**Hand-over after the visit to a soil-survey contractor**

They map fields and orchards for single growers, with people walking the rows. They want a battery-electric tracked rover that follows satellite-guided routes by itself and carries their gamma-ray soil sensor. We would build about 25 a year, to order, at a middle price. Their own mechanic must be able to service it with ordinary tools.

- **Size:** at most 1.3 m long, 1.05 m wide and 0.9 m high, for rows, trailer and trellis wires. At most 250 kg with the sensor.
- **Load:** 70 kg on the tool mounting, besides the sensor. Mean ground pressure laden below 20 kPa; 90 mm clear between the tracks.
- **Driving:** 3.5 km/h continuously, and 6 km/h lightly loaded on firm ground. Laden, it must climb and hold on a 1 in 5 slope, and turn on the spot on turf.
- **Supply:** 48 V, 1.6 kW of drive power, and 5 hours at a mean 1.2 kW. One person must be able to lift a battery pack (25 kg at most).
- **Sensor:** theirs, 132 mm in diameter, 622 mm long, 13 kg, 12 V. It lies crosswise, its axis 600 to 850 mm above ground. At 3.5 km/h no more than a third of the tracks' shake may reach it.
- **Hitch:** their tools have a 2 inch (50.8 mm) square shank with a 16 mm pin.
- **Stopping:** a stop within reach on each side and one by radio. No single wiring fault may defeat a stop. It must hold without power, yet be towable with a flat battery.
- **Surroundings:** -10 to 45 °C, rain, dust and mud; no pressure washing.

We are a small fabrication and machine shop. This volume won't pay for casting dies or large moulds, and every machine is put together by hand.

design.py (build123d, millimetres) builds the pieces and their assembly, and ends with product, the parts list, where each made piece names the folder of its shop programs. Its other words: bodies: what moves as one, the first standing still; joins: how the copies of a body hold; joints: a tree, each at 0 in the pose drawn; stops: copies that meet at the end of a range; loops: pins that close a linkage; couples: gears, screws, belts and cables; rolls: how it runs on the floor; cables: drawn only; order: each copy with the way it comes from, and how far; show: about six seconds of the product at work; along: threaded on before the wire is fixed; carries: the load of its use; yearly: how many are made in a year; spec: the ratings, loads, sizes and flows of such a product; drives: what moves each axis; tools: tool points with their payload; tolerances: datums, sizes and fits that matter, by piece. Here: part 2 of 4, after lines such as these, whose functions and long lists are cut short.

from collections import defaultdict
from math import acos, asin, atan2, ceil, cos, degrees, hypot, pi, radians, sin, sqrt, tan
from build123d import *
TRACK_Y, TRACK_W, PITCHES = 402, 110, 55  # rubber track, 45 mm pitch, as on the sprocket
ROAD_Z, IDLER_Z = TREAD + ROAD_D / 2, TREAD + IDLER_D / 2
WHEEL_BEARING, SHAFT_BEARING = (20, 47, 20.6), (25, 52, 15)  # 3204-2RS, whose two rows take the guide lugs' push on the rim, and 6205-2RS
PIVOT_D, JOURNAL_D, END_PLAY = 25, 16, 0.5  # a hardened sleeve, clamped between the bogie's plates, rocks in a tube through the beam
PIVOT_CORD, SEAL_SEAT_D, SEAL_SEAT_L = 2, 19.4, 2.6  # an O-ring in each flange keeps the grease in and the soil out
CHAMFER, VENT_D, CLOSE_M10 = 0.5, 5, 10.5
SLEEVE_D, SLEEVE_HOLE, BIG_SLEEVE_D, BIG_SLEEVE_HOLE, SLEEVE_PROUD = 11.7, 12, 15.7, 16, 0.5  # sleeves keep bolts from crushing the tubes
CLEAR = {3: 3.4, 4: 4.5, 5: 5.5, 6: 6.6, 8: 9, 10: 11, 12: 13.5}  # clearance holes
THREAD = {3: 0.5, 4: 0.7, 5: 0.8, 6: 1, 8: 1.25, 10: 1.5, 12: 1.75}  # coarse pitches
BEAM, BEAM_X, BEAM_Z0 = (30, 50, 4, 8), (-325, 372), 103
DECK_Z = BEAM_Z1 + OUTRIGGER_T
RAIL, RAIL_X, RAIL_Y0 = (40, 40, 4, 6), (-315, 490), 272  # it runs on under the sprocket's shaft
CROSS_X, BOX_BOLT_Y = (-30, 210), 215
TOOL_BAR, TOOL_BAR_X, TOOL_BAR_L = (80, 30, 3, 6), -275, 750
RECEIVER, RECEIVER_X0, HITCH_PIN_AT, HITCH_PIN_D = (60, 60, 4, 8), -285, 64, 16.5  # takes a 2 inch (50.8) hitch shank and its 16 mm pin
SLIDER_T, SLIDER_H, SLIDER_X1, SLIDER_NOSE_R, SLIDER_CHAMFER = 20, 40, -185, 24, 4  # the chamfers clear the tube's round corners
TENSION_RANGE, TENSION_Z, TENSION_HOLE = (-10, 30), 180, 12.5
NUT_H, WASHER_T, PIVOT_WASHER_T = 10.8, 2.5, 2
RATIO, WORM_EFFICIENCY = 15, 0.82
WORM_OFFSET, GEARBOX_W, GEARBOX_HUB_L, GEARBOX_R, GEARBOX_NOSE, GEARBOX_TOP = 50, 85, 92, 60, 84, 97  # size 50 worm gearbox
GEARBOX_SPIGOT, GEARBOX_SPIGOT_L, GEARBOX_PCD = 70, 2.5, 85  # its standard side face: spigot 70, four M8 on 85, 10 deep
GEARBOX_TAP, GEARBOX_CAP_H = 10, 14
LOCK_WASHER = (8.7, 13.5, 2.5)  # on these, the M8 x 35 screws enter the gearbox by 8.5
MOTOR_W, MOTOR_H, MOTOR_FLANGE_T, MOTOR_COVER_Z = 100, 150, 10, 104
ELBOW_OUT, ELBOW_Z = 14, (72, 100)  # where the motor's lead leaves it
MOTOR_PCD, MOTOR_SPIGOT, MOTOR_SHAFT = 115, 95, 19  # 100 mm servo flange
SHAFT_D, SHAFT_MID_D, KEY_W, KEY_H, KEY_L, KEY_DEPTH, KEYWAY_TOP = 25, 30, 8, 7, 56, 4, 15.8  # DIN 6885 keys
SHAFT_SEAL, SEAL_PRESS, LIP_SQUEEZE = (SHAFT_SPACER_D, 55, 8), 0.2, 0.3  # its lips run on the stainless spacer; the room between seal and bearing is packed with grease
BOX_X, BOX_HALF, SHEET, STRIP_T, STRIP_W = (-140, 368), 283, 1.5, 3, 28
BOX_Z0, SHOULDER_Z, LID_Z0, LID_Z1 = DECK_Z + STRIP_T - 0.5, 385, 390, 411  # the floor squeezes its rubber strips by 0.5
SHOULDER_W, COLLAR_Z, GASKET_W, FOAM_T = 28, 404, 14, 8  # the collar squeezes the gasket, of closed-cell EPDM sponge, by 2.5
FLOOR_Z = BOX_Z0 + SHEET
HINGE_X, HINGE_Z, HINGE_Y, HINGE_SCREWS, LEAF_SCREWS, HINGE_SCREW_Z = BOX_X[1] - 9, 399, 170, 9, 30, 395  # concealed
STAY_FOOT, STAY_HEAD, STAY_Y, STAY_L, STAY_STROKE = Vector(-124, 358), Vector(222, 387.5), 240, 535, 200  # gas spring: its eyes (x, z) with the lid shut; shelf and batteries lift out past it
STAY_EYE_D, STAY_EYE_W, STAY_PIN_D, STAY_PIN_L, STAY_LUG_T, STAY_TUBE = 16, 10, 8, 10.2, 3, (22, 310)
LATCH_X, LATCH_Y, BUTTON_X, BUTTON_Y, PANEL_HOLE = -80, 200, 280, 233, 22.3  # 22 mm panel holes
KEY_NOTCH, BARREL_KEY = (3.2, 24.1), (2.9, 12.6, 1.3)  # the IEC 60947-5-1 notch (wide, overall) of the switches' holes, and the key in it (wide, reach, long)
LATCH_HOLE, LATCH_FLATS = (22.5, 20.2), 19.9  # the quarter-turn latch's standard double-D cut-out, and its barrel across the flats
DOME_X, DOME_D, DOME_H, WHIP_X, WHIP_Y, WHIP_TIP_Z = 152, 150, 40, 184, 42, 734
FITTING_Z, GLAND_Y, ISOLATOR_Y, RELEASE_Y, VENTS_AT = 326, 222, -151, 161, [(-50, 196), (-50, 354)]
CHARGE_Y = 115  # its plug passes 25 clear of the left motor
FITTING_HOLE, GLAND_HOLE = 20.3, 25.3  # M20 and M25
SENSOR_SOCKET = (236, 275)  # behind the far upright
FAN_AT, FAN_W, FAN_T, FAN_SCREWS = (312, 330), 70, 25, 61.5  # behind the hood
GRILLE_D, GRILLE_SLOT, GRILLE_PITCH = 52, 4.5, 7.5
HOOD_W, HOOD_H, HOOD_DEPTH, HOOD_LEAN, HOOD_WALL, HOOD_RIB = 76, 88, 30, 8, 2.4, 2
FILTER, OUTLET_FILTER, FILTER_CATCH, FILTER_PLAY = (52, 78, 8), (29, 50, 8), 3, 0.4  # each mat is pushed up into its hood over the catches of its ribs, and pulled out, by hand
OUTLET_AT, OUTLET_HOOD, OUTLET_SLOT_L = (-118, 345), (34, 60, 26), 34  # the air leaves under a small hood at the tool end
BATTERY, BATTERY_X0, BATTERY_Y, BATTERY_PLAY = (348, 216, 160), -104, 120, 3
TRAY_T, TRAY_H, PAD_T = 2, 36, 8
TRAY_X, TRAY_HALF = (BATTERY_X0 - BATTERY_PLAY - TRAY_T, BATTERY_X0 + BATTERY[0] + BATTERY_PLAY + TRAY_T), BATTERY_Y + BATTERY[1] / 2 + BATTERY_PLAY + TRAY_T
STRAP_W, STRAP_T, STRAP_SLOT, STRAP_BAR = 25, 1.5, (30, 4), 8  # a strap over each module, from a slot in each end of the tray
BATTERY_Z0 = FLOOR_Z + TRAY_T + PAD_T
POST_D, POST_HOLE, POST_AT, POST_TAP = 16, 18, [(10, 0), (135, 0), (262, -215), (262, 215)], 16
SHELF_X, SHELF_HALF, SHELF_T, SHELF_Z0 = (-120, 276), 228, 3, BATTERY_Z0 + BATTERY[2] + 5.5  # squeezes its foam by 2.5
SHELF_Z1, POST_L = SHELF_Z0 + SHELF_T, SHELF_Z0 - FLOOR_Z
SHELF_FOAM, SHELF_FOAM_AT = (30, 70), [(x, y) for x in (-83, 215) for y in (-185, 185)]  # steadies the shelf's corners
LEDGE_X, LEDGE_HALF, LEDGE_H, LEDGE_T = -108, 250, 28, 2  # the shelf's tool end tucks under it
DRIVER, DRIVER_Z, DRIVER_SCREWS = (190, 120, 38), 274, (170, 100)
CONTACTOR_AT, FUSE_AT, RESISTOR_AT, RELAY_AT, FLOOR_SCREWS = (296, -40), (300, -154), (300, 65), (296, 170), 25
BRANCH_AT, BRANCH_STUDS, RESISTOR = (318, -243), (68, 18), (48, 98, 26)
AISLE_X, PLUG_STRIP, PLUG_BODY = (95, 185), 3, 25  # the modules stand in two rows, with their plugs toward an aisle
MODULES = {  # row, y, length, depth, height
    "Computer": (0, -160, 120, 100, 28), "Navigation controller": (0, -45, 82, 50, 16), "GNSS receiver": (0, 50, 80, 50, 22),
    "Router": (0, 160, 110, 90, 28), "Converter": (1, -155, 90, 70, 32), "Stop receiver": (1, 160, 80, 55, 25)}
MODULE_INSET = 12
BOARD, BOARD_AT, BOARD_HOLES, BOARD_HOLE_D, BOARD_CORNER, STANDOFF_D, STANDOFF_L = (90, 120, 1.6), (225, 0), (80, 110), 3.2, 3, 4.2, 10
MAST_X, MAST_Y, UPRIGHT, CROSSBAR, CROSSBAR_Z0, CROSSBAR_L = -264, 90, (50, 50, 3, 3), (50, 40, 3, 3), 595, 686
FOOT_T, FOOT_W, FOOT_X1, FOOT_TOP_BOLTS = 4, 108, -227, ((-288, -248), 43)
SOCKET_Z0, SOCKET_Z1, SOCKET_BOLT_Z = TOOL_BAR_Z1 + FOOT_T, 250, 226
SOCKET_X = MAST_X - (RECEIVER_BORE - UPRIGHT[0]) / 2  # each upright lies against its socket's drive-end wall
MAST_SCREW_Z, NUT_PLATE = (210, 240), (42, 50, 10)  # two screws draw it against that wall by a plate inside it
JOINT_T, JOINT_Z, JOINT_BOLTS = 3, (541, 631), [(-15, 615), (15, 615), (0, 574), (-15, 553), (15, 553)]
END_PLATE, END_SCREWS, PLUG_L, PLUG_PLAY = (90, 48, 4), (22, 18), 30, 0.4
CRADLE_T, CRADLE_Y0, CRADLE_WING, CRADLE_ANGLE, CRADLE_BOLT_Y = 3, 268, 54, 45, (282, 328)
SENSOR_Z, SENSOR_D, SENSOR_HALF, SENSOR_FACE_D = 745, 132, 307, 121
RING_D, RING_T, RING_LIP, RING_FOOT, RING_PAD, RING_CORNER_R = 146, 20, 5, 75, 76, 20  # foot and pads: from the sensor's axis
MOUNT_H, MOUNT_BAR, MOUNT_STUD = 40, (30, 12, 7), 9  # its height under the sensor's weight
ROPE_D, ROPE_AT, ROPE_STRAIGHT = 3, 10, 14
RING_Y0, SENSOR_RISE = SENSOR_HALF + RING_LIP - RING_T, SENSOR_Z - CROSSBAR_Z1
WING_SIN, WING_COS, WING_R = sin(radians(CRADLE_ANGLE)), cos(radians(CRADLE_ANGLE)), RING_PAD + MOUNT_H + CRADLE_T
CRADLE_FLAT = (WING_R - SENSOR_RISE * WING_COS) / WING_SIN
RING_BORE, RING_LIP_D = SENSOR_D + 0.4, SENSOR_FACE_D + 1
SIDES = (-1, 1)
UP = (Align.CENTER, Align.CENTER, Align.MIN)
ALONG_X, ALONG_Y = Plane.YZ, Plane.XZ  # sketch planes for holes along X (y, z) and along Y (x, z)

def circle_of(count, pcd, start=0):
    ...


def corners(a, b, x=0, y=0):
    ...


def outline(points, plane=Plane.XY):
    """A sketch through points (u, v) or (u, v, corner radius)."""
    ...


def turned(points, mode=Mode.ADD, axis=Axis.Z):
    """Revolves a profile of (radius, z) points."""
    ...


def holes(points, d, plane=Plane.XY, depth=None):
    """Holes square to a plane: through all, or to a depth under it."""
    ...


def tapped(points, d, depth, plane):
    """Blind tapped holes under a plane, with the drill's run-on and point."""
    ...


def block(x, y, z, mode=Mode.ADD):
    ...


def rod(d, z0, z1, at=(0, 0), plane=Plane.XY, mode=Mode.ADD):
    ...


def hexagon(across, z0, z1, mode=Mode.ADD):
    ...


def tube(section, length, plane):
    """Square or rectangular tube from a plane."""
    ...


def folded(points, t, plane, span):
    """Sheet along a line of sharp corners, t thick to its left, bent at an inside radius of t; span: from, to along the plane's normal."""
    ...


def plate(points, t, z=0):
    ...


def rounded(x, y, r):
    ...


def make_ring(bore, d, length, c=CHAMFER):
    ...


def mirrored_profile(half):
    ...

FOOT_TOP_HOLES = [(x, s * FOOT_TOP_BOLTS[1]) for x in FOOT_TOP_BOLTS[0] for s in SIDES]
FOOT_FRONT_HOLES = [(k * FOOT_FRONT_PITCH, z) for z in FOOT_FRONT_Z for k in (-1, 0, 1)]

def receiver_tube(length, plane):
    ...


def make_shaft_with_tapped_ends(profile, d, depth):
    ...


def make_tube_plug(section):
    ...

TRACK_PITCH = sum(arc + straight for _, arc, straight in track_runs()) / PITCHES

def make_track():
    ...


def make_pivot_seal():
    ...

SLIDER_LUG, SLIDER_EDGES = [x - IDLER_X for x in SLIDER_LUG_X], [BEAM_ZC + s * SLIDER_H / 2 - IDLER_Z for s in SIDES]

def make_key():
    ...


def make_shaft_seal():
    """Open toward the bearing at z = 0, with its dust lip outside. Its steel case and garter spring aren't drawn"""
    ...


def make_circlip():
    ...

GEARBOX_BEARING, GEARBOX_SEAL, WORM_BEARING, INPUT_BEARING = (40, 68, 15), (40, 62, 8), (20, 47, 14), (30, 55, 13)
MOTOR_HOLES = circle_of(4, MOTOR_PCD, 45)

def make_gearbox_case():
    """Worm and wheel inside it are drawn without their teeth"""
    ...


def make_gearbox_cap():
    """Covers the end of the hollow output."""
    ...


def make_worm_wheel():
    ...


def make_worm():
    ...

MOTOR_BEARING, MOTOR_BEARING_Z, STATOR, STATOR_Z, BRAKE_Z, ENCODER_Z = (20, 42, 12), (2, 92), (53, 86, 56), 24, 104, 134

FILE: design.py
def motor_section():
    a, b = MOTOR_W / 2, MOTOR_W / 2 - 17
    quarter = [(a, b - 3), (b + 4, b), (b, b + 4), (b - 3, a)]
    return [(x * c - y * s, x * s + y * c) for c, s in ((1, 0), (0, 1), (-1, 0), (0, -1)) for x, y in quarter]


def make_motor_case():
    with BuildPart() as part:
        plate(rounded((-MOTOR_W / 2, MOTOR_W / 2), (-MOTOR_W / 2, MOTOR_W / 2), 8), MOTOR_FLANGE_T)
        rod(MOTOR_SPIGOT - 0.04, -3, 0)
        plate(motor_section(), MOTOR_COVER_Z - MOTOR_FLANGE_T, MOTOR_FLANGE_T)
        rod(22, -MOTOR_W / 2 - ELBOW_OUT, -MOTOR_W / 2 + 1, (0, ELBOW_Z[1] - 12), ALONG_X)  # elbow gland of its lead for phases, brake and encoder
        rod(23, *ELBOW_Z, (-MOTOR_W / 2 - ELBOW_OUT, 0))
        rod(STATOR[1], MOTOR_BEARING_Z[0] + MOTOR_BEARING[2], MOTOR_BEARING_Z[1], mode=Mode.SUBTRACT)
        rod(MOTOR_BEARING[1], MOTOR_BEARING_Z[0], MOTOR_COVER_Z, mode=Mode.SUBTRACT)
        holes([(0, 0)], 21)
        holes(MOTOR_HOLES, CLEAR[8])
    return part.part


def make_motor_cover():
    with BuildPart() as part:
        plate(motor_section(), MOTOR_H - MOTOR_COVER_Z)
        chamfer(part.edges().group_by(Axis.Z)[-1], 2)
        chamfer(part.edges().group_by(Axis.Z)[0], 0.8)
        rod(STATOR[1], 0, MOTOR_H - MOTOR_COVER_Z - 4, mode=Mode.SUBTRACT)
    return part.part


def make_motor_stator():
    with BuildPart() as part:
        turned([(STATOR[0] / 2, 0), (29, 0), (29, -8), (39, -8), (39, 0), (STATOR[1] / 2, 0), (STATOR[1] / 2, STATOR[2]), (39, STATOR[2]), (39, STATOR[2] + 8), (29, STATOR[2] + 8), (29, STATOR[2]), (STATOR[0] / 2, STATOR[2])])
    return part.part


def make_motor_rotor():
    with BuildPart() as part:
        rod(MOTOR_SHAFT - 0.02, -40, 0)
        block((0, 12), (-3, 3), (-37, -8))  # its key
        rod(MOTOR_BEARING[0] - 0.1, 0, ENCODER_Z - 4)
        rod(26, MOTOR_BEARING_Z[0] + MOTOR_BEARING[2] + 0.2, MOTOR_BEARING_Z[1] - 0.2)
        rod(STATOR[0] - 1, STATOR_Z, STATOR_Z + STATOR[2])
        rod(60, BRAKE_Z + 4.2, BRAKE_Z + 7.8)  # brake disc
        rod(8, ENCODER_Z - 4, ENCODER_Z - 1)  # encoder magnet
    return part.part


def make_motor_brake():
    with BuildPart() as part:
        turned([(22, 0), (38, 0), (38, ENCODER_Z - BRAKE_Z), (30, ENCODER_Z - BRAKE_Z), (30, 25), (12, 25), (12, 8), (32, 8), (32, 4), (22, 4)])
    return part.part


def make_motor_encoder():
    with BuildPart() as part:
        rod(72, 0, 1.6)
        block((-3, 3), (-3, 3), (1.6, 2.8))
        block((16, 24), (-10, 10), (1.6, 7))
    return part.part


# ================================================================ cabinet; its sheets are drawn in place
TRAY_BOLTS = [(x, s * BOX_BOLT_Y) for x in CROSS_X for s in SIDES]
FLOOR_HOLES = [(x, y + s * FLOOR_SCREWS) for x, y in (CONTACTOR_AT, FUSE_AT, RESISTOR_AT, RELAY_AT) for s in SIDES] + [(BRANCH_AT[0] + s * FLOOR_SCREWS, BRANCH_AT[1]) for s in SIDES]
FAN_HOLES, DRIVER_HOLES = corners(FAN_SCREWS, FAN_SCREWS, *FAN_AT), corners(*DRIVER_SCREWS, 0, DRIVER_Z)
MOUTH_X, MOUTH_HALF = (BOX_X[0] + SHOULDER_W, BOX_X[1] - SHOULDER_W), BOX_HALF - SHOULDER_W  # outside of the collar


def grille(centre, lengths, plane):
    with BuildSketch(plane) as slots:
        for k, length in enumerate(lengths):
            with Locations((centre[0] + (k - (len(lengths) - 1) / 2) * GRILLE_PITCH, centre[1])):
                SlotOverall(length, GRILLE_SLOT, rotation=90)
    extrude(slots.sketch, -SHEET, mode=Mode.SUBTRACT)


def switch_holes(points, plane):
    with BuildSketch(plane) as sketch:
        with Locations(*points):
            Circle(PANEL_HOLE / 2)
            Rectangle(KEY_NOTCH[0], KEY_NOTCH[1] - PANEL_HOLE / 2, align=(Align.CENTER, Align.MIN))
    extrude(sketch.sketch, -SHEET, mode=Mode.SUBTRACT)


def latch_holes(points, plane):
    with BuildSketch(plane) as sketch:
        with Locations(*points):
            Circle(LATCH_HOLE[0] / 2)
        with Locations(*[(x, y + s * LATCH_HOLE[1]) for x, y in points for s in SIDES]):
            Rectangle(*LATCH_HOLE, mode=Mode.SUBTRACT)
    extrude(sketch.sketch, -SHEET, mode=Mode.SUBTRACT)


def make_cabinet_body():
    """Floor and both side walls, each with its shoulder and collar."""
    with BuildPart() as part:
        side = [(BOX_HALF, BOX_Z0), (BOX_HALF, SHOULDER_Z), (MOUTH_HALF, SHOULDER_Z), (MOUTH_HALF, COLLAR_Z)]
        folded([(-y, z) for y, z in side[::-1]] + side, SHEET, ALONG_X, BOX_X)
        for x in ((BOX_X[0], MOUTH_X[0]), (MOUTH_X[1], BOX_X[1])):
            block(x, (-MOUTH_HALF - SHEET, MOUTH_HALF + SHEET), (SHOULDER_Z - SHEET, COLLAR_Z), Mode.SUBTRACT)
        floor, wall = Plane.XY.offset(FLOOR_Z), ALONG_Y.offset(SHEET - BOX_HALF)
        holes(TRAY_BOLTS, CLEAR[8], floor, SHEET)
        holes(POST_AT, CLEAR[6], floor, SHEET)
        holes(FLOOR_HOLES, CLEAR[5], floor, SHEET)
        grille(FAN_AT, [round(2 * sqrt((GRILLE_D / 2) ** 2 - (k * GRILLE_PITCH) ** 2)) - 2 for k in range(-3, 4)], wall)
        grille((OUTLET_AT[0], OUTLET_AT[1] + 6), [OUTLET_SLOT_L] * 4, wall)
        holes(FAN_HOLES, CLEAR[4], wall, SHEET)
    return part.part


def end_wall(way):
    """An end wall that stands inside the body; way is 1 at the drive end."""
    x, half, bend = BOX_X[way > 0], BOX_HALF - SHEET, SHOULDER_Z - 2 * SHEET
    line = [(x, FLOOR_Z + 10), (x, SHOULDER_Z), (x - way * SHOULDER_W, SHOULDER_Z), (x - way * SHOULDER_W, COLLAR_Z)]
    folded(line[::way], SHEET, ALONG_Y, (-MOUTH_HALF - SHEET, MOUTH_HALF + SHEET))
    for s in SIDES:
        block((x - way * (SHOULDER_W - SHEET), x - way * 2 * SHOULDER_W), (s * (MOUTH_HALF - SHEET), s * BOX_HALF), (bend, COLLAR_Z), Mode.SUBTRACT)
    edge = [(half, FLOOR_Z, SHEET), (half, bend + SHEET, SHEET), (MOUTH_HALF + 2 * SHEET, bend + SHEET), (MOUTH_HALF + 2 * SHEET, bend)]  # its ears reach the body's shoulders
    extrude(outline(edge + [(-y, *rest) for y, *rest in edge[::-1]], ALONG_X.offset(x)), SHEET, dir=(-way, 0, 0))


def make_tool_wall():
    with BuildPart() as part:
        end_wall(-1)
        holes([SENSOR_SOCKET], FITTING_HOLE, ALONG_X)
    return part.part


def make_drive_wall():
    with BuildPart() as part:
        end_wall(1)
        holes([(s * GLAND_Y, FITTING_Z) for s in SIDES], GLAND_HOLE, ALONG_X)
        holes([(CHARGE_Y, FITTING_Z), (RELEASE_Y, FITTING_Z), *VENTS_AT], FITTING_HOLE, ALONG_X)
        switch_holes([(ISOLATOR_Y, FITTING_Z)], ALONG_X.offset(BOX_X[1]))
        holes(DRIVER_HOLES, CLEAR[5], ALONG_X)
        holes([(s * HINGE_Y + k * HINGE_SCREWS, HINGE_SCREW_Z) for s in SIDES for k in SIDES], CLEAR[4], ALONG_X)
    return part.part


def make_lid():
    with BuildPart() as part:
        bend = 2 * SHEET
        folded([(BOX_X[1], LID_Z0), (BOX_X[1], LID_Z1), (BOX_X[0], LID_Z1), (BOX_X[0], LID_Z0)], SHEET, ALONG_Y, (bend - BOX_HALF, BOX_HALF - bend))
        folded([(BOX_HALF, LID_Z0), (BOX_HALF, LID_Z1), (-BOX_HALF, LID_Z1), (-BOX_HALF, LID_Z0)], SHEET, ALONG_X, (BOX_X[0] + bend, BOX_X[1] - bend))
        for s, x, way in zip(SIDES, BOX_X, (1, -1)):  # the skirts run on to close the corners
            block((x, x + way * SHEET), (SHEET + 0.2 - BOX_HALF, BOX_HALF - SHEET - 0.2), (LID_Z0, LID_Z1 - bend))
            block((BOX_X[0] + SHEET + 0.2, BOX_X[1] - SHEET - 0.2), (s * BOX_HALF, s * (BOX_HALF - SHEET)), (LID_Z0, LID_Z1 - bend))
        latch_holes([(LATCH_X, s * LATCH_Y) for s in SIDES], Plane.XY.offset(LID_Z1))
        switch_holes([(BUTTON_X, s * BUTTON_Y) for s in SIDES], Plane.XY.offset(LID_Z1))
        holes([(DOME_X, 0)], 16.2)
        holes([(s * HINGE_Y + k * LEAF_SCREWS, HINGE_Z) for s in SIDES for k in SIDES], CLEAR[4], ALONG_X.offset(BOX_X[1]), SHEET)
    return part.part


LEDGE_Z = SHELF_Z1 + LEDGE_T


def make_shelf_ledge():
    with BuildPart() as part:
        folded([(LEDGE_X, LEDGE_Z), (BOX_X[0] + SHEET, LEDGE_Z), (BOX_X[0] + SHEET, LEDGE_Z - LEDGE_H)], LEDGE_T, ALONG_Y, (-LEDGE_HALF, LEDGE_HALF))
    return part.part


def make_stay_lug():
    """Stands in the corner of ledge and tool wall; its hole is the origin."""
    x0, x1, z0 = BOX_X[0] + SHEET - STAY_FOOT.X, LEDGE_X - STAY_FOOT.X, LEDGE_Z - STAY_FOOT.Y
    with BuildPart() as part:
        plate([(x0, z0), (x1, z0), (x1, 12, 10), (x0, 12)], STAY_LUG_T)
        holes([(0, 0)], CLEAR[6])
    return part.part


def make_stay_bracket():
    """Its foot lies under the lid; its hole is the origin."""
    top = LID_Z1 - SHEET - STAY_HEAD.Y
    with BuildPart() as part:
        folded([(STAY_LUG_T, -10), (STAY_LUG_T, top), (-21, top)], STAY_LUG_T, ALONG_X, (-15, 35))
        holes([(0, 0)], CLEAR[6], ALONG_Y)
    return part.part


def make_lid_gasket():
    with BuildPart() as part:
        with BuildSketch():
            length, width = MOUTH_X[1] - MOUTH_X[0] - SHEET, 2 * MOUTH_HALF - SHEET
            RectangleRounded(length + GASKET_W, width + GASKET_W, 8)
            RectangleRounded(length - GASKET_W, width - GASKET_W, 3, mode=Mode.SUBTRACT)
        extrude(amount=FOAM_T)
    return part.part


def make_cabinet_strip():
    with BuildPart() as part:
        plate(rounded((-STRIP_W / 2, STRIP_W / 2), (4 - RAIL_Y0, RAIL_Y0 - 4), 3), STRIP_T)
        holes([(0, s * BOX_BOLT_Y) for s in SIDES], BIG_SLEEVE_HOLE)
    return part.part


def hood_shell(part, width, bottom, top, depth):
    extrude(outline([(bottom, 0), (top, 0), (top, depth - HOOD_LEAN, 8), (bottom, depth)], ALONG_X), width / 2, both=True)
    fillet([e for e in part.edges() if abs(abs(e.center().X) - width / 2) < 0.01 and e.center().Z > 1 and e.center().Y > bottom + 1], 4)


def hood_ducts(count, mat, bottom, top, depth):
    """Open at the bottom (-Y) and toward the wall (z = 0); the ribs between them hold the filter mat against the wall."""
    roof, width, t = top - HOOD_WALL, mat[0] + FILTER_PLAY, mat[2]
    pitch, catch = (width + HOOD_RIB) / count, roof - mat[1] - FILTER_PLAY
    side = [(bottom, 0), (roof, 0), (roof, depth - HOOD_LEAN - HOOD_WALL, 6), (bottom, depth - HOOD_WALL)]
    for k in range(count):
        extrude(outline(side, ALONG_X.offset(k * pitch - width / 2)), pitch - HOOD_RIB, dir=(1, 0, 0), mode=Mode.SUBTRACT)
    pocket = [(bottom, 0), (roof, 0), (roof, t), (catch, t), (catch, t - FILTER_CATCH), (catch - 2, t - FILTER_CATCH), (bottom, t)]
    extrude(outline(pocket, ALONG_X), width / 2, both=True, mode=Mode.SUBTRACT)


HOOD_TOP, OUTLET_TOP = FAN_W / 2 + 8, OUTLET_HOOD[1] / 2


def make_vent_hood():
    with BuildPart() as part:
        hood_shell(part, HOOD_W, HOOD_TOP - HOOD_H, HOOD_TOP, HOOD_DEPTH)
        hood_ducts(3, FILTER, HOOD_TOP - HOOD_H, HOOD_TOP, HOOD_DEPTH)
        holes(corners(FAN_SCREWS, FAN_SCREWS), 3, Plane.XY.offset(15), 15)
    return part.part


def make_outlet_hood():
    width, _, depth = OUTLET_HOOD
    with BuildPart() as part:
        hood_shell(part, width, -OUTLET_TOP, OUTLET_TOP, depth)
        hood_ducts(2, OUTLET_FILTER, -OUTLET_TOP, OUTLET_TOP, depth)
    return part.part


def make_filter_mat(size):
    with BuildPart() as part:
        Box(*size, align=UP)
    return part.part


def make_battery_tray():
    with BuildPart() as part:
        bend = 2 * TRAY_T
        folded([(-TRAY_HALF, TRAY_H), (-TRAY_HALF, 0), (TRAY_HALF, 0), (TRAY_HALF, TRAY_H)], TRAY_T, ALONG_X, (TRAY_X[0] + bend, TRAY_X[1] - bend))
        folded([(TRAY_X[0], TRAY_H), (TRAY_X[0], 0), (TRAY_X[1], 0), (TRAY_X[1], TRAY_H)], TRAY_T, ALONG_Y, (bend - TRAY_HALF, TRAY_HALF - bend))
        with BuildSketch(ALONG_X.offset(TRAY_X[0])):
            with Locations(*[(s * BATTERY_Y, TRAY_H - STRAP_BAR - STRAP_SLOT[1] / 2) for s in SIDES]):
                SlotOverall(*STRAP_SLOT)
        extrude(amount=TRAY_X[1] - TRAY_X[0], mode=Mode.SUBTRACT)
        holes(TRAY_BOLTS, CLEAR[8])
        holes(POST_AT[:2], POST_HOLE)
    return part.part


def make_battery_pad():
    with BuildPart() as part:
        plate(rounded((BATTERY_X0, BATTERY_X0 + BATTERY[0]), (5 - TRAY_HALF, TRAY_HALF - 5), 4), PAD_T)
        holes(TRAY_BOLTS + POST_AT[:2], POST_HOLE)
    return part.part


def make_battery_strap():
    """Each end is an eye round the bar over a slot of the tray; the cam buckle lies on the module's drive end."""
    x0, x1, top, t, half = BATTERY_X0, BATTERY_X0 + BATTERY[0], BATTERY_Z0 + BATTERY[2] - FLOOR_Z, STRAP_T, STRAP_W / 2
    bar = (TRAY_H - STRAP_BAR, TRAY_H)
    with BuildPart() as part:
        extrude(outline([(x0, bar[0] - t), (x0, top), (x1, top), (x1, bar[0] - t), (x1 + t, bar[0] - t), (x1 + t, top + t, t), (x0 - t, top + t, t), (x0 - t, bar[0] - t)], ALONG_Y), half, both=True)
        for wall in ((TRAY_X[0], TRAY_X[0] + TRAY_T), (TRAY_X[1] - TRAY_T, TRAY_X[1])):
            block((wall[0] - t, wall[1] + t), (-half, half), (bar[0] - t, bar[1] + t))
            block(wall, (-half, half), bar, Mode.SUBTRACT)
        extrude(outline(rounded((-half - 4, half + 4), (top - 70, top - 28), 3), ALONG_X.offset(x1)), 10, dir=(1, 0, 0))
    return part.part


def post_profile():
    return mirrored_profile([(POST_D / 2, POST_L / 2 - CHAMFER), (POST_D / 2 - CHAMFER, POST_L / 2), (0, POST_L / 2)])


def make_shelf_post():
    return make_shaft_with_tapped_ends(post_profile(), 6, POST_TAP)


MODULE_X = {name: AISLE_X[row] + SIDES[row] * depth / 2 for name, (row, _, _, depth, _) in MODULES.items()}
MODULE_HOLES = {name: [(MODULE_X[name], y + s * (length / 2 - MODULE_INSET)) for s in SIDES] for name, (_, y, length, _, _) in MODULES.items()}
STANDOFF_AT = corners(*BOARD_HOLES, *BOARD_AT)


def make_electronics_shelf():
    with BuildPart() as part:
        plate(rounded(SHELF_X, (-SHELF_HALF, SHELF_HALF), 10), SHELF_T)
        holes(POST_AT, CLEAR[6])
        holes([p for pair in MODULE_HOLES.values() for p in pair], CLEAR[4])
        holes(STANDOFF_AT, STANDOFF_D)  # self-clinching standoffs
    return part.part


def make_shelf_foam():
    with BuildPart() as part:
        plate(rounded((-SHELF_FOAM[0] / 2, SHELF_FOAM[0] / 2), (-SHELF_FOAM[1] / 2, SHELF_FOAM[1] / 2), 3), FOAM_T)
    return part.part


def make_stop_board():
    """Its plugs, the brake relay and its other parts aren't drawn"""
    with BuildPart() as part:
        plate(rounded((-BOARD[0] / 2, BOARD[0] / 2), (-BOARD[1] / 2, BOARD[1] / 2), BOARD_CORNER), BOARD[2])
        holes(corners(*BOARD_HOLES), BOARD_HOLE_D)
    return part.part


# ================================================================ bought electrics and cabinet hardware; panel parts have the panel's face at z = 0, and gaskets of their own that aren't drawn
BATTERY_POLES, BATTERY_PLUG = [(-45, 120), (45, 120)], (26, 145)  # (y, z) on the drive-end face; the poles are touch-proof sockets
HANDLE_X, HANDLE = (114, 234), (50, 130, 14)  # folding handles in recesses of its top


def make_battery():
    length, width, height = BATTERY
    with BuildPart() as part:
        plate(rounded((0, length), (-width / 2, width / 2), 6), height)
        for x in HANDLE_X:
            near, far, half, z = x - HANDLE[0] / 2, x + HANDLE[0] / 2, HANDLE[1] / 2, height - HANDLE[2]
            block((near, far), (-half, half), (z, height), Mode.SUBTRACT)
            plate(rounded((near + 2, far - 12), (4 - half, half - 4), 4), 10, z)
            block((near, far - 22), (14 - half, half - 14), (z, height), Mode.SUBTRACT)
        for at in BATTERY_POLES:
            rod(20, length, length + 12, at, ALONG_X)
        rod(14, length, length + 10, BATTERY_PLUG, ALONG_X)
    return part.part


DRIVER_MOTOR_PLUG, DRIVER_STUDS, DRIVER_SIGNAL_V, DRIVER_CHOPPER = (122, -24, 24), 27, 42, (55, -35)


def make_motor_driver():
    w, h, t = DRIVER
    reach, v, out = DRIVER_MOTOR_PLUG
    with BuildPart() as part:
        plate(rounded((-w / 2, w / 2), (-h / 2, h / 2), 5), 10)
        plate(rounded((-w / 2 + 18, w / 2 - 18), (-h / 2 + 4, h / 2 - 4), 5), t - 10, 10)
        rod(22, -reach, reach, (v, out), ALONG_X)  # round sockets with the motors' keyed plugs on, which pass the glands' holes
        for s in SIDES:
            rod(18, t, t + 6, (s * DRIVER_STUDS, 0))  # supply studs
        block((-24, 24), (DRIVER_SIGNAL_V - 8, DRIVER_SIGNAL_V + 8), (t, t + 6))  # signal plug
        block((-DRIVER_CHOPPER[0] - 10, 10 - DRIVER_CHOPPER[0]), (DRIVER_CHOPPER[1] - 6, DRIVER_CHOPPER[1] + 6), (t, t + 6))  # the braking resistor's plug
        holes(corners(*DRIVER_SCREWS), 5)
    return part.part


def make_braking_resistor():
    w, length, h = RESISTOR
    with BuildPart() as part:
        block((-w / 2, w / 2), (-length / 2, length / 2), (0, h))
        for x in range(-16, 17, 8):
            block((x - 2, x + 2), (-length / 2, length / 2), (h - 4, h), Mode.SUBTRACT)
        holes([(0, s * FLOOR_SCREWS) for s in SIDES], 5, Plane.XY.offset(11), 11)
    return part.part


def make_contactor():
    with BuildPart() as part:
        plate(rounded((-24, 24), (-FLOOR_SCREWS - 9, FLOOR_SCREWS + 9), 8), 10)
        rod(46, 10, 58)
        for s in SIDES:
            rod(14, 58, 68, (0, s * 13))
        block((-8, 8), (20, 30), (36, 50))  # coil plug
        holes([(0, s * FLOOR_SCREWS) for s in SIDES], 5, Plane.XY.offset(10), 10)
    return part.part


def make_fuse_holder():
    with BuildPart() as part:
        plate(rounded((-17, 17), (-48, 48), 5), 26)
        block((-12, 12), (-20, 20), (26, 34))
        for s in SIDES:
            rod(14, 26, 38, (0, s * 34))
        holes([(0, s * FLOOR_SCREWS) for s in SIDES], 5, Plane.XY.offset(11), 11)
    return part.part


def make_branch_fuses():
    with BuildPart() as part:
        plate(rounded((-45, 45), (-17, 17), 5), 26)
        block((-22, 22), (-14, 14), (26, 34))
        for stud in corners(*BRANCH_STUDS):
            rod(10, 26, 36, stud)
        holes([(s * FLOOR_SCREWS, 0) for s in SIDES], 5, Plane.XY.offset(11), 11)
    return part.part


def make_module(name):
    """A cased unit with its plug strip toward +X; the converter has its input at the back."""
    _, _, length, depth, height = MODULES[name]
    with BuildPart() as part:
        plate(rounded((-depth / 2, depth / 2), (-length / 2, length / 2), 4), height)
        block((-depth / 2 - PLUG_STRIP * (name == "Converter"), depth / 2 + PLUG_STRIP), (8 - length / 2, length / 2 - 8), (3, 14))
        if name in ("Computer", "Converter"):
            for x in range(-depth // 2 + 9, depth // 2 - 6, 8):
                block((x - 2, x + 2), (-length / 2, length / 2), (height - 8, height), Mode.SUBTRACT)
        holes([(0, s * (length / 2 - MODULE_INSET)) for s in SIDES], 4, Plane.XY.offset(9), 9)
    return part.part

def make_fan():
    with BuildPart() as part:
        plate(rounded((-FAN_W / 2, FAN_W / 2), (-FAN_W / 2, FAN_W / 2), 4), FAN_T)
        holes([(0, 0)], FAN_W - 3)
        rod(26, 2, FAN_T)
        block((-FAN_W / 2, FAN_W / 2), (-1.5, 1.5), (FAN_T - 3, FAN_T))
        block((-1.5, 1.5), (-FAN_W / 2, FAN_W / 2), (FAN_T - 3, FAN_T))
        with Locations((0, 0, 11)), PolarLocations(21.5, 7):
            Box(20, 18, 1.2, rotation=(40, 0, 0))
        holes(corners(FAN_SCREWS, FAN_SCREWS), 4.4)
    return part.part


def make_panel_nut(d, across, height):
    with BuildPart() as part:
        hexagon(across, 0, height)
        holes([(0, 0)], d)
    return part.part


def make_gland():
    """Its seal is slit, so that it closes round a lead with the plug on."""
    with BuildPart() as part:
        turned([(6, -10), (12.5, -10), (12.5, 0), (13, 0), (13, 22), (14, 22), (9, 28), (6, 28)])
        hexagon(29, 0, 5)
        hexagon(29, 9, 22)
        holes([(0, 0)], 12.2)
    return part.part


def make_panel_socket(d, height):
    """A sealed round socket with its cap or plug on."""
    with BuildPart() as part:
        turned([(0, -16), (10, -16), (10, 0), (d / 2 + 2, 0), (d / 2 + 2, 3), (d / 2 - 2, 3), (d / 2 - 2, 7), (d / 2, 7), (d / 2, height, 3), (0, height)])
    return part.part


def make_vent_plug():
    with BuildPart() as part:
        turned([(7, -9), (10, -9), (10, 0), (13, 0), (13, 10, 2), (0, 10), (0, 7), (7, 7)])
        holes([(0, 4)], 4, ALONG_X)
        holes([(0, 4)], 4, ALONG_Y)
    return part.part


def barrel_key(z):
    w, reach, length = BARREL_KEY
    block((-w / 2, w / 2), (10, reach), (z, z + length))


def make_switch_barrel(d, height):
    """Bezel and keyed M22 barrel of a panel switch, with the room in which its stem is captive."""
    with BuildPart() as part:
        turned([(0, -16), (11, -16), (11, 0), (d / 2, 0), (d / 2, height, 1.5), (6.1, height), (6.1, -3), (8.2, -3), (8.2, -11), (0, -11)])
        barrel_key(-BARREL_KEY[2])
    return part.part


BUTTON_TRAVEL = 4


def make_stop_button():
    with BuildPart() as part:
        turned([(0, -7), (8, -7), (8, -3), (6, -3), (6, 17), (14, 17), (20, 22), (20, 29, 3), (10, 31), (0, 31)])
    return part.part


ISOLATOR_BLOCK, BEZEL_D, BEZEL_H = (50, 50, 50), 46, 8
SPINDLE_SQUARE, KNOB_Z, KNOB_SCREW_Z, SPINDLE_TAP = 7, (BEZEL_H + 0.3, 16), 20, 10


def make_isolator_contact_block():
    """It goes in from inside. The key on its bush takes the switching torque into the wall; the bezel is only its nut."""
    w, h, depth = ISOLATOR_BLOCK
    with BuildPart() as part:
        plate(rounded((-w / 2, w / 2), (-h / 2, h / 2), 3), depth - 10, -SHEET - depth)
        rod(30, -SHEET - 10, -SHEET)
        rod(22, -SHEET, BEZEL_H - 0.5)
        barrel_key(-SHEET)
        rod(16.4, -11, -3, mode=Mode.SUBTRACT)
        rod(12.2, -3, BEZEL_H, mode=Mode.SUBTRACT)
    return part.part


def make_isolator_spindle():
    with BuildPart() as part:
        turned([(0, -10.9), (8, -10.9), (8, -3.1), (6, -3.1), (6, KNOB_Z[0] - 0.2), (0, KNOB_Z[0] - 0.2)])
        block(*[(-SPINDLE_SQUARE / 2, SPINDLE_SQUARE / 2)] * 2, (0, KNOB_Z[1]))
        holes([(0, 0)], 4, Plane.XY.offset(KNOB_Z[1]), SPINDLE_TAP)
    return part.part


def make_isolator_bezel():
    with BuildPart() as part:
        turned([(11, 0), (BEZEL_D / 2, 0), (BEZEL_D / 2, BEZEL_H, 1.5), (11, BEZEL_H)])
        holes(circle_of(2, 32), 4, Plane.XY.offset(BEZEL_H), 4)  # for a pin spanner
    return part.part


def make_isolator_knob():
    (z0, z1), half = KNOB_Z, SPINDLE_SQUARE / 2 + 0.05
    with BuildPart() as part:
        turned([(0, z0), (20, z0), (18, z1), (0, z1)])
        plate(rounded((-21, 21), (-6, 6), 5), 16, z1 - 2)
        block((-half, half), (-half, half), KNOB_Z, Mode.SUBTRACT)
        holes([(0, 0)], CLEAR[4])
        rod(8.4, KNOB_SCREW_Z, 2 * z1, mode=Mode.SUBTRACT)
    return part.part


def make_contact_block(w, h, depth):
    """Screws onto a switch's barrel behind the panel."""
    with BuildPart() as part:
        rod(30, 0, 10)
        plate(rounded((-w / 2, w / 2), (-h / 2, h / 2), 3), depth - 10, 10)
        rod(22, 0, 16, mode=Mode.SUBTRACT)
    return part.part


CAM_T, CAM_L, CAM_Z = 3, 45, SHOULDER_Z - SHEET - LID_Z1  # the cam's top lies under the shoulder
CAM_WASHER = (5.3, 15, 1.2)  # covers the cam's square hole under its screw


def make_latch_housing():
    with BuildPart() as part:
        turned([(6.6, CAM_Z + 0.2), (11, CAM_Z + 0.2), (11, 0), (14, 0), (14, 2), (12, 4.5), (8.6, 4.5), (8.6, -4), (6.6, -4)])
        for s in SIDES:
            block((-11, 11), (s * LATCH_FLATS / 2, s * 11), (CAM_Z, 0), Mode.SUBTRACT)
        with BuildSketch(Plane.XY.offset(-12.2)):  # the stop lug's quarter turn
            Circle(8.7)
            Polygon((-1.5, -1.5), (12, -1.5), (12, 12), (-1.5, 12), align=None, mode=Mode.INTERSECT)
        extrude(amount=4.4, mode=Mode.SUBTRACT)
    return part.part


def make_latch_insert():
    with BuildPart() as part:
        turned([(0, CAM_Z), (6.5, CAM_Z), (6.5, -4), (8.5, -4), (8.5, 3.5), (0, 3.5)])
        block((0, 8.4), (-1.5, 1.5), (-12, -8))
        block((-4, 4), (-4, 4), (CAM_Z - CAM_T + 0.3, CAM_Z))
        block((-9, 9), (-1, 1), (0.5, 3.5), Mode.SUBTRACT)
        rod(5, CAM_Z - CAM_T, CAM_Z + 10, mode=Mode.SUBTRACT)
    return part.part


def make_latch_cam():
    with BuildPart() as part:
        plate([(-14, -9), (10, -9, 6), (10, 9, 6), (-14, 9)], CAM_T)
        extrude(outline([(-4, CAM_T), (-13, -1), (-12, -3.5), (-3.5, 0), (3.5, 0), (12, -3.5), (13, -1), (4, CAM_T)], ALONG_X.offset(-CAM_L)), CAM_L - 13, dir=(1, 0, 0))  # its ramps draw the lid down
        block((-4.05, 4.05), (-4.05, 4.05), (0, CAM_T), Mode.SUBTRACT)
    return part.part


HINGE_FOOT_T, HINGE_THROAT = 7, 3  # the lid's skirt swings in beside the foot and under the arm, so that the gas spring is the lid's only stop


def make_hinge_base():
    """Its axis is Y through the origin; it is screwed to the collar."""
    back = MOUTH_X[1] - HINGE_X
    with BuildPart() as part:
        extrude(outline([(back, -10), (back + HINGE_FOOT_T, -10), (back + HINGE_FOOT_T, -HINGE_THROAT), (0, -HINGE_THROAT), (0, 2), (back, 2)], ALONG_Y), 15, both=True)
        rod(12, -15, 15, plane=ALONG_Y)
        rod(6, -24, 24, plane=ALONG_Y)
        holes([(s * HINGE_SCREWS, HINGE_SCREW_Z - HINGE_Z) for s in SIDES], 4, ALONG_X.offset(back + 9), 9)
    return part.part


def make_hinge_leaf():
    face = BOX_X[1] - SHEET - HINGE_X
    with BuildPart() as part:
        for s in SIDES:
            rod(12, s * 15.2, s * 36, plane=ALONG_Y)
            block((0, face), (s * 15.2, s * 36), (-6, 6))
        block((6.3, face), (-16, 16), (-3, 6))
        rod(6.04, -24.5, 24.5, plane=ALONG_Y, mode=Mode.SUBTRACT)
        holes([(s * LEAF_SCREWS, 0) for s in SIDES], 4, ALONG_X.offset(face), 9)
    return part.part


def stay_eye():
    rod(STAY_EYE_D, -STAY_EYE_W / 2, STAY_EYE_W / 2, plane=ALONG_Y)
    holes([(0, 0)], STAY_PIN_D + 0.1, ALONG_Y)


def make_stay_rod():
    piston = STAY_L - STAY_TUBE[1] + 12
    with BuildPart() as part:
        turned([(0, 0), (4, 0), (4, piston), (7.95, piston), (7.95, piston + 8), (0, piston + 8)])
        stay_eye()
    return part.part


def make_stay_cylinder():
    near, far = STAY_TUBE
    with BuildPart() as part:
        turned([(0, 0), (4, 0), (4, near), (9, near), (9, far), (4.05, far), (4.05, far - 12), (8, far - 12), (8, near + 4), (0, near + 4)])
        stay_eye()
    return part.part


def make_shoulder_screw():
    """Its shoulder bears on z = 0."""
    with BuildPart() as part:
        turned([(0, -11), (3, -11), (3, 0), (STAY_PIN_D / 2, 0), (STAY_PIN_D / 2, STAY_PIN_L), (6.5, STAY_PIN_L), (6.5, STAY_PIN_L + 5.5), (0, STAY_PIN_L + 5.5)])
        hexagon(4, STAY_PIN_L + 2.5, STAY_PIN_L + 5.5, Mode.SUBTRACT)
    return part.part


CLIP_BASE, LOOM_CLIP_D, CABLE_CLIP_D = 1.5, 13, 6.4


def make_cable_clip(d):
    """A tie round a cable that runs along X, on a bonded base."""
    with BuildPart() as part:
        plate(rounded((-10, 10), (-10, 10), 2), CLIP_BASE)
        rod(d + 2.4, -2.5, 2.5, (0, CLIP_BASE + d / 2), ALONG_X)
        holes([(0, CLIP_BASE + d / 2 + 0.1)], d, ALONG_X)
    return part.part


DOME_STUD, WHIP_Z = 15.875, DOME_H  # 5/8-11 antenna stud


def make_antenna_dome():
    r = DOME_D / 2
    with BuildPart() as part:
        with BuildSketch(Plane.XZ):
            with BuildLine():
                Polyline((0, DOME_H), (0, 0), (r - 5, 0), (r, 6), (r, 12))
                EllipticalCenterArc((0, 12), r, DOME_H - 12, start_angle=0, arc_size=90)
            make_face()
        revolve(axis=Axis.Z)
        rod(DOME_STUD, -16, 0)
        for s in SIDES:
            rod(22, 12, WHIP_Z, (WHIP_X - DOME_X, s * WHIP_Y))
            rod(10, WHIP_Z, WHIP_Z + 9, (WHIP_X - DOME_X, s * WHIP_Y))
    return part.part


def make_whip():
    length = WHIP_TIP_Z - LID_Z1 - WHIP_Z
    with BuildPart() as part:
        turned([(5, 0), (8.5, 0), (8.5, 26), (7.5, 28), (7.5, length / 2), (4, length, 3), (0, length), (0, 10), (5, 10)])
    return part.part


# ================================================================ sensor mast
def make_socket_foot():
    front = TOOL_BAR_X - TOOL_BAR[0] / 2 - FOOT_T
    with BuildPart() as part:
        folded([(FOOT_X1, SOCKET_Z0), (front, SOCKET_Z0), (front, DECK_Z)], FOOT_T, ALONG_Y, (-FOOT_W / 2, FOOT_W / 2))
        holes(FOOT_TOP_HOLES, CLEAR[6])
        holes(FOOT_FRONT_HOLES, CLEAR[5], ALONG_X)
    return part.part


SOCKET_DRAIN, SOCKET_PIN = 10, SOCKET_BOLT_Z - SOCKET_Z0
MAST_SCREW_HOLES = [(0, z - SOCKET_Z0) for z in MAST_SCREW_Z]


def make_mast_socket():
    """An upright receiver for a 2 inch (50.8) shank."""
    with BuildPart() as part:
        receiver_tube(SOCKET_Z1 - SOCKET_Z0, Plane.XY)
        holes([(MAST_X - SOCKET_X, SOCKET_PIN)], CLOSE_M10, ALONG_Y)
        holes([(MAST_X - SOCKET_X, SOCKET_PIN)], BIG_SLEEVE_HOLE, ALONG_Y, RECEIVER[0])
        holes(MAST_SCREW_HOLES, CLEAR[8], ALONG_X.offset(RECEIVER[0]), RECEIVER[0])
        holes([(0, SOCKET_DRAIN)], VENT_D, ALONG_X, RECEIVER[0])  # drain
    return part.part


UPRIGHT_HOLES = [(y, z - SOCKET_Z0) for y, z in JOINT_BOLTS if z < CROSSBAR_Z0]
CROSSBAR_ZC = CROSSBAR_Z0 + CROSSBAR[1] / 2
CROSSBAR_FRONT_HOLES = [(s * MAST_Y + y, z - CROSSBAR_ZC) for s in SIDES for y, z in JOINT_BOLTS if z > CROSSBAR_Z0]
CROSSBAR_TOP_HOLES, CROSSBAR_SLEEVES = [(0, s * y) for s in SIDES for y in CRADLE_BOLT_Y], [(0, s * CRADLE_BOLT_Y[0]) for s in SIDES]


def make_upright():
    with BuildPart() as part:
        tube(UPRIGHT, CROSSBAR_Z0 - SOCKET_Z0, Plane.XY)
        holes([(0, SOCKET_PIN)], HITCH_PIN_D, ALONG_Y)
        holes(MAST_SCREW_HOLES, CLEAR[8], ALONG_X.offset(UPRIGHT[0]), UPRIGHT[0])
        holes(UPRIGHT_HOLES, CLEAR[5], ALONG_X)
    return part.part


NUT_PLATE_HOLES = [(0, z - sum(MAST_SCREW_Z) / 2) for z in MAST_SCREW_Z]


def make_nut_plate():
    w, h, t = NUT_PLATE
    with BuildPart() as part:
        plate(rounded((-w / 2, w / 2), (-h / 2, h / 2), 3), t)
        holes(NUT_PLATE_HOLES, 8)
    return part.part


def make_crossbar():
    with BuildPart() as part:
        tube(CROSSBAR, CROSSBAR_L, ALONG_Y.offset(-CROSSBAR_L / 2))
        holes(CROSSBAR_FRONT_HOLES, CLEAR[5], ALONG_X)
        holes(CROSSBAR_TOP_HOLES, CLEAR[6])
        holes(CROSSBAR_SLEEVES, SLEEVE_HOLE, Plane.XY, CROSSBAR[1])
    return part.part


def make_joint_plate():
    with BuildPart() as part:
        plate(rounded((-UPRIGHT[1] / 2, UPRIGHT[1] / 2), [z - CROSSBAR_Z0 for z in JOINT_Z], 4), JOINT_T)
        holes([(y, z - CROSSBAR_Z0) for y, z in JOINT_BOLTS], CLEAR[5])
    return part.part


PLUG = (CROSSBAR[0] - 2 * CROSSBAR[2] - PLUG_PLAY, CROSSBAR[1] - 2 * CROSSBAR[2] - PLUG_PLAY)
PLUG_R, PLUG_TAP, PLUG_BOLT_Z = 3, 10, CRADLE_BOLT_Y[1] - CROSSBAR_L / 2


def make_crossbar_plug():
    """Takes the end plate's screws, and keeps the cradle's bolt from crushing the tube"""
    with BuildPart() as part:
        plate(rounded((-PLUG[0] / 2, PLUG[0] / 2), (-PLUG[1] / 2, PLUG[1] / 2), PLUG_R), PLUG_L, -PLUG_L)
        tapped(corners(*END_SCREWS), 4, PLUG_TAP, Plane.XY)
        holes([(0, PLUG_BOLT_Z)], CLEAR[6], ALONG_Y)
    return part.part


def make_end_plate():
    top, bottom, h = END_PLATE[0] / 2, END_PLATE[1] / 2, CROSSBAR[1] / 2
    with BuildPart() as part:
        plate([(-bottom, -h - 2, 3), (bottom, -h - 2, 3), (top, h, 2), (-top, h, 2)], END_PLATE[2])
        holes(corners(*END_SCREWS), CLEAR[4])
    return part.part


def make_cradle():
    wing = (CRADLE_FLAT + CRADLE_WING * WING_COS, CRADLE_WING * WING_SIN)
    with BuildPart() as part:
        folded([(-wing[0], wing[1]), (-CRADLE_FLAT, 0), (CRADLE_FLAT, 0), wing], CRADLE_T, ALONG_Y, (0, CRADLE_Y0 - CROSSBAR_L / 2 - END_PLATE[2]))
        holes([(0, y - CRADLE_Y0) for y in CRADLE_BOLT_Y], CLEAR[6])
        for s in SIDES:
            holes([(0, 0)], CLEAR[6], Plane((0, RING_Y0 + RING_T / 2 - CRADLE_Y0, SENSOR_RISE), z_dir=(s * WING_SIN, 0, -WING_COS)))
    return part.part


RING_SET_SCREW_Z, SET_SCREW_L = (RING_T - RING_LIP) / 2, 10
RING_PADS = [Plane((s * RING_PAD * WING_SIN, -RING_PAD * WING_COS, RING_T / 2), z_dir=(s * WING_SIN, -WING_COS, 0)) for s in SIDES]


def make_ring_blank(bore):
    """Round above; below, a pad for each mount, and a flat between them."""
    r = RING_D / 2
    side, foot = (r * WING_SIN - RING_PAD) / WING_COS, (RING_PAD - RING_FOOT * WING_COS) / WING_SIN
    with BuildPart() as part:
        with BuildSketch() as sketch:
            with BuildLine():
                Polyline((-r, 0), (-r, side), (-foot, -RING_FOOT), (foot, -RING_FOOT), (r, side), (r, 0))
                ThreePointArc((r, 0), (0, r), (-r, 0))
            make_face()
            fillet(sketch.vertices().filter_by(lambda v: v.Y < -1), RING_CORNER_R)
            Circle(bore / 2, mode=Mode.SUBTRACT)
        extrude(amount=RING_T)
    return part.part


def make_sensor_ring():
    with BuildPart() as part:
        add(make_ring_blank(RING_LIP_D))
        rod(RING_BORE, 0, RING_T - RING_LIP, mode=Mode.SUBTRACT)
        for pad in RING_PADS:
            holes([(0, 0)], 6, pad, RING_PAD - RING_LIP_D / 2)
        holes([(0, RING_SET_SCREW_Z)], 6, ALONG_Y.offset(RING_FOOT), RING_FOOT - RING_LIP_D / 2)
    return part.part


def make_mount_bar(stud):
    """Its outer face is z = 0, with an M6 stud or hole."""
    length, w, h = MOUNT_BAR
    with BuildPart() as part:
        plate(rounded((-length / 2, length / 2), (-w / 2, w / 2), 1), h)
        holes([(s * ROPE_AT, h / 2) for s in SIDES], ROPE_D, ALONG_Y)
        if stud:
            rod(6, -MOUNT_STUD, 0)
        else:
            holes([(0, 0)], 6)
    return part.part


def make_mount_rope():
    """One loop through both bars; its strands aren't drawn"""
    r, half = (MOUNT_H - MOUNT_BAR[2]) / 2, ROPE_STRAIGHT / 2
    with BuildPart() as part:
        for s in SIDES:
            with BuildSketch(ALONG_Y.offset(s * half)):
                with Locations((0, r)):
                    Circle(ROPE_D / 2)
            revolve(axis=Axis((0, -s * half, 0), (s, 0, 0)), revolution_arc=180)
            rod(ROPE_D, -half, half, (0, s * r), ALONG_Y)
    return part.part


SENSOR_WALL, SENSOR_PLUG_Y = 3, MAST_Y


def make_sensor_tube():
    with BuildPart() as part:
        rod(SENSOR_D, -SENSOR_HALF, SENSOR_HALF)
        rod(18, 0, SENSOR_D / 2 + 14, (0, SENSOR_PLUG_Y), ALONG_X)  # its plug
        holes([(0, 0)], SENSOR_D - 2 * SENSOR_WALL)
    return part.part


def make_sensor_cap():
    r, face = SENSOR_D / 2 - SENSOR_WALL, SENSOR_FACE_D / 2
    with BuildPart() as part:
        turned([(0, -2), (r - 6, -2), (r - 6, -16), (r, -16), (r, 0), (face, 0), (face, RING_LIP - 2), (face - 1, RING_LIP - 1), (0, RING_LIP - 1)])
    return part.part


def make_sensor_detector():
    """Crystal, on two damping rings"""
    r = SENSOR_D / 2 - SENSOR_WALL
    with BuildPart() as part:
        turned([(0, -220), (46, -220), (46, -200), (r, -200), (r, -170), (46, -170), (46, 40), (r, 40), (r, 70), (46, 70), (46, 90), (39, 95), (39, 150), (30, 165), (30, 205), (36, 205), (36, 270), (0, 270)])
    return part.part


# ================================================================ standard parts
HEADS = {"ISO7380": {3: (5.7, 1.65, 2), 4: (7.6, 2.2, 2.5), 5: (9.5, 2.75, 3), 6: (10.5, 3.3, 4), 8: (14, 4.4, 5), 10: (17.5, 5.5, 6)},
         "ISO4762": {5: (8.5, 5, 4), 6: (10, 6, 5), 8: (13, 8, 6), 10: (16, 10, 8)}}  # across, high, key
NUTS = {"ISO7040": {5: (8, 4.7, 6.2), 6: (10, 5.2, 7), 8: (13, 6.8, 9.2), 10: (16, 8.4, 11.4), 12: (18, 10.8, 14.4)}, "ISO4032": {12: (18, NUT_H, NUT_H)}}  # across, hexagon, overall


def make_screw(norm, d, length):
    with BuildPart() as part:
        rod(d, -length, 0)
        if norm == "ISO4017":
            hexagon(18, 0, 7.5)
        elif norm == "ISO4026":
            hexagon(3, -3.5, 0, Mode.SUBTRACT)
        elif norm == "TAPPING":
            turned([(0, 0), (3.75, 0), (3.75, 2.8, 1.5), (0, 2.8)])
        else:
            across, high, key = HEADS[norm][d]
            r = across / 2
            turned([(0, 0), (r, 0), (r, 0.15 * high), (0.9 * r, 0.4 * high), (0.5 * r, high), (0, high)] if norm == "ISO7380" else [(0, 0), (r, 0), (r, 0.9 * high), (0.9 * r, high), (0, high)])
            hexagon(key, 0.45 * high, high, Mode.SUBTRACT)
    return part.part


def make_nut(norm, d):
    across, high, overall = NUTS[norm][d]
    with BuildPart() as part:
        hexagon(across, 0, high)
        rod(0.9 * across, 0, overall)
        holes([(0, 0)], d)
    return part.part


def make_bearing_ring(size, outer):
    """The bearings have their balls and two rubber seals between these rings"""
    bore, d, width = size
    return make_ring(bore + 9.2, d, width, 0) if outer else make_ring(bore, bore + 8.6, width, 0)


# ================================================================ what each piece is made of, or bought as
STEEL, ALLOY = "mild steel S235", "aluminium 6061-T6"
BLACK, DARK, GREY, ZINC, RUBBER = "#1d1d20 paint", "blackened steel", "#b9bcc6 paint", "zinc steel", "#2b2a2a rubber"
SHAPES, PIECES = {}, {}


def thread(d, z0, z1, male=False, at=(0, 0), pitch=None, plane=Plane.XY):
    return {"male": male, "d": d, "pitch": pitch or THREAD[d], "from": tuple(plane.from_local_coords((*at, z0))), "to": tuple(plane.from_local_coords((*at, z1)))}


def made(name, material, finish, **more):
    folder = name.lower().replace(" ", "_")
    SHAPES[name], PIECES[name] = (globals()["make_" + folder],), {"folder": folder, "material": material, "finish": finish, **more}


def bought(name, what, *shape, **more):
    SHAPES[name], PIECES[name] = shape, {"bought": what, **more}


def screw(name, norm, d, length, finish=ZINC):
    bought(name, f"{norm} {d}x{length}" if norm == "TAPPING" else f"{norm} M{d}x{length}", make_screw, norm, d, length, finish=finish)


for name in ("Rail", "Cross tube", "Tail tube", "Tool bar", "Track beam", "Receiver", "Outrigger", "Gusset", "Wheel hanger", "Roller post", "Tension lug", "Pivot tube", "Bogie plate", "Sprocket", "Bearing retainer", "Shaft cap", "Battery tray"):
    made(name, STEEL, BLACK)
for name in ("Shelf ledge", "Stay lug", "Stay bracket"):
    made(name, STEEL, GREY)
for name in ("Socket foot", "Mast socket"):
    made(name, STEEL, "#45454f paint")
for name in ("Fixed axle", "Bogie axle", "Drive shaft", "Tool bar sleeve", "Cabinet sleeve"):
    made(name, "steel C45", ZINC)
for name in ("Axle spacer", "Idler spacer", "Axle cap", "Clamp sleeve", "Socket sleeve"):
    made(name, "steel C45", DARK)
for name in ("Road wheel", "Idler wheel", "Bearing housing", "Upright", "Crossbar", "Joint plate", "End plate"):
    made(name, ALLOY, BLACK)
for name in ("Outer sprocket disc", "Inner sprocket disc"):
    made(name, ALLOY, "#3a3838 paint")
for name in ("Shelf post", "Crossbar plug", "Crossbar sleeve"):
    made(name, ALLOY, "aluminium")
for name in ("Cradle", "Electronics shelf"):
    made(name, "aluminium 5052-H32", "aluminium")
for name in ("Cabinet body", "Tool wall", "Drive wall", "Lid"):
    made(name, "steel DC01", GREY)
for name in ("Road tyre", "Idler tyre"):
    made(name, "rubber NR", RUBBER)
for name in ("Bump pad", "Cabinet strip", "Battery pad"):
    made(name, "rubber EPDM", RUBBER)
for name in ("Lid gasket", "Shelf foam"):  # closed-cell EPDM sponge
    made(name, "foam", "black foam")
for name in ("Vent hood", "Outlet hood"):
    made(name, "ASA", "#e6e6ea plastic")
made("Drive plate", "structural steel S355", BLACK)
made("Pivot sleeve", "hardened shaft steel", "steel")
for name in ("Slider shim", "Shaft spacer"):
    made(name, "stainless steel 304", "stainless steel")
made("Nut plate", STEEL, ZINC)
made("Idler slider", STEEL, DARK, threads=[thread(12, *SLIDER_LUG, at=(TENSION_Z - IDLER_Z, SLIDER_T / 2), plane=ALONG_X)])
made("Pivot bush", "phosphor bronze", "bronze")
made("Sensor ring", ALLOY, "#2c4f9e paint")
made("Stop board", "FR4", "green plastic")

bought("Track", f"cord-reinforced rubber track belt {TRACK_W} x {round(TRACK_PITCH)} x {PITCHES}", make_track, finish="#3b3535 rubber", material="rubber NR", grams=6200)
for ring, outer, grams in (("outer", True, 110), ("inner", False, 50)):
    bought(f"Wheel bearing {ring} ring", "double-row angular contact ball bearing 3204-2RS, 20 x 47 x 20.6", make_bearing_ring, WHEEL_BEARING, outer, finish="steel", material="bearing steel 100Cr6", grams=grams)
    bought(f"Shaft bearing {ring} ring", "sealed deep-groove ball bearing 6205-2RS, 25 x 52 x 15", make_bearing_ring, SHAFT_BEARING, outer, finish="steel", material="bearing steel 100Cr6", grams=0.8 * grams)
for name, section in (("Rail plug", RAIL), ("Tool bar plug", TOOL_BAR), ("Beam plug", BEAM)):
    bought(name, f"ribbed tube plug {section[0]} x {section[1]}", make_tube_plug, section, finish="black plastic", material="LDPE", grams=9)
bought("Key", f"DIN 6885 parallel key {KEY_W} x {KEY_H} x {KEY_L}", make_key, finish="steel", material="steel C45", grams=24)
bought("Shaft seal", "DIN 3760 AS radial shaft seal with dust lip, {} x {} x {}".format(*SHAFT_SEAL), make_shaft_seal, finish="black rubber", material="rubber NBR", grams=17)
bought("Circlip", "DIN 471 circlip 25", make_circlip, finish="blackened steel", material="spring steel", grams=2, flexible=True)
bought("Pivot seal", f"ORING {JOURNAL_D}x{PIVOT_CORD}", make_pivot_seal)
bought("Pivot washer", "ISO7089 M10", make_ring, CLOSE_M10, 20, PIVOT_WASHER_T, 0)
bought("Gearbox washer", "DIN 25201 wedge-lock washer M8, a glued pair", make_ring, *LOCK_WASHER, 0, finish=ZINC, material="steel C45", grams=1.5)
bought("Thrust washer", "ISO7089 M12", make_ring, 13, 24, WASHER_T, 0)

GEARBOX = f"worm gearbox NMRV050 {RATIO}:1 with synthetic oil"
bought("Gearbox case", GEARBOX, make_gearbox_case, finish="#a9adb5 paint", material="aluminium A380", grams=1900,
       threads=[thread(8, s * GEARBOX_W / 2, s * (GEARBOX_W / 2 - GEARBOX_TAP), at=p, plane=ALONG_Y) for s in SIDES for p in circle_of(4, GEARBOX_PCD, 45)] + [thread(8, GEARBOX_TOP, GEARBOX_TOP - 14, at=(x + WORM_OFFSET, y)) for x, y in MOTOR_HOLES])
bought("Worm wheel", GEARBOX, make_worm_wheel, finish="bronze", material="phosphor bronze", grams=900)
bought("Worm", GEARBOX, make_worm, finish="steel", material="case-hardening steel 16MnCr5", grams=480)
for name, size, grams in (("Gearbox output bearing", GEARBOX_BEARING, 190), ("Worm foot bearing", WORM_BEARING, 105), ("Worm input bearing", INPUT_BEARING, 115)):
    bought(name, GEARBOX, make_ring, *size, 0, finish="steel", material="bearing steel 100Cr6", grams=grams)
bought("Gearbox lip seal", GEARBOX, make_ring, *GEARBOX_SEAL, 0, finish="black rubber", material="rubber NBR", grams=16)
bought("Worm lip seal", GEARBOX, make_ring, *INPUT_BEARING[:2], 7, 0, finish="black rubber", material="rubber FKM", grams=16)
bought("Gearbox cap", GEARBOX, make_gearbox_cap, finish="black plastic", material="PA6", grams=12)
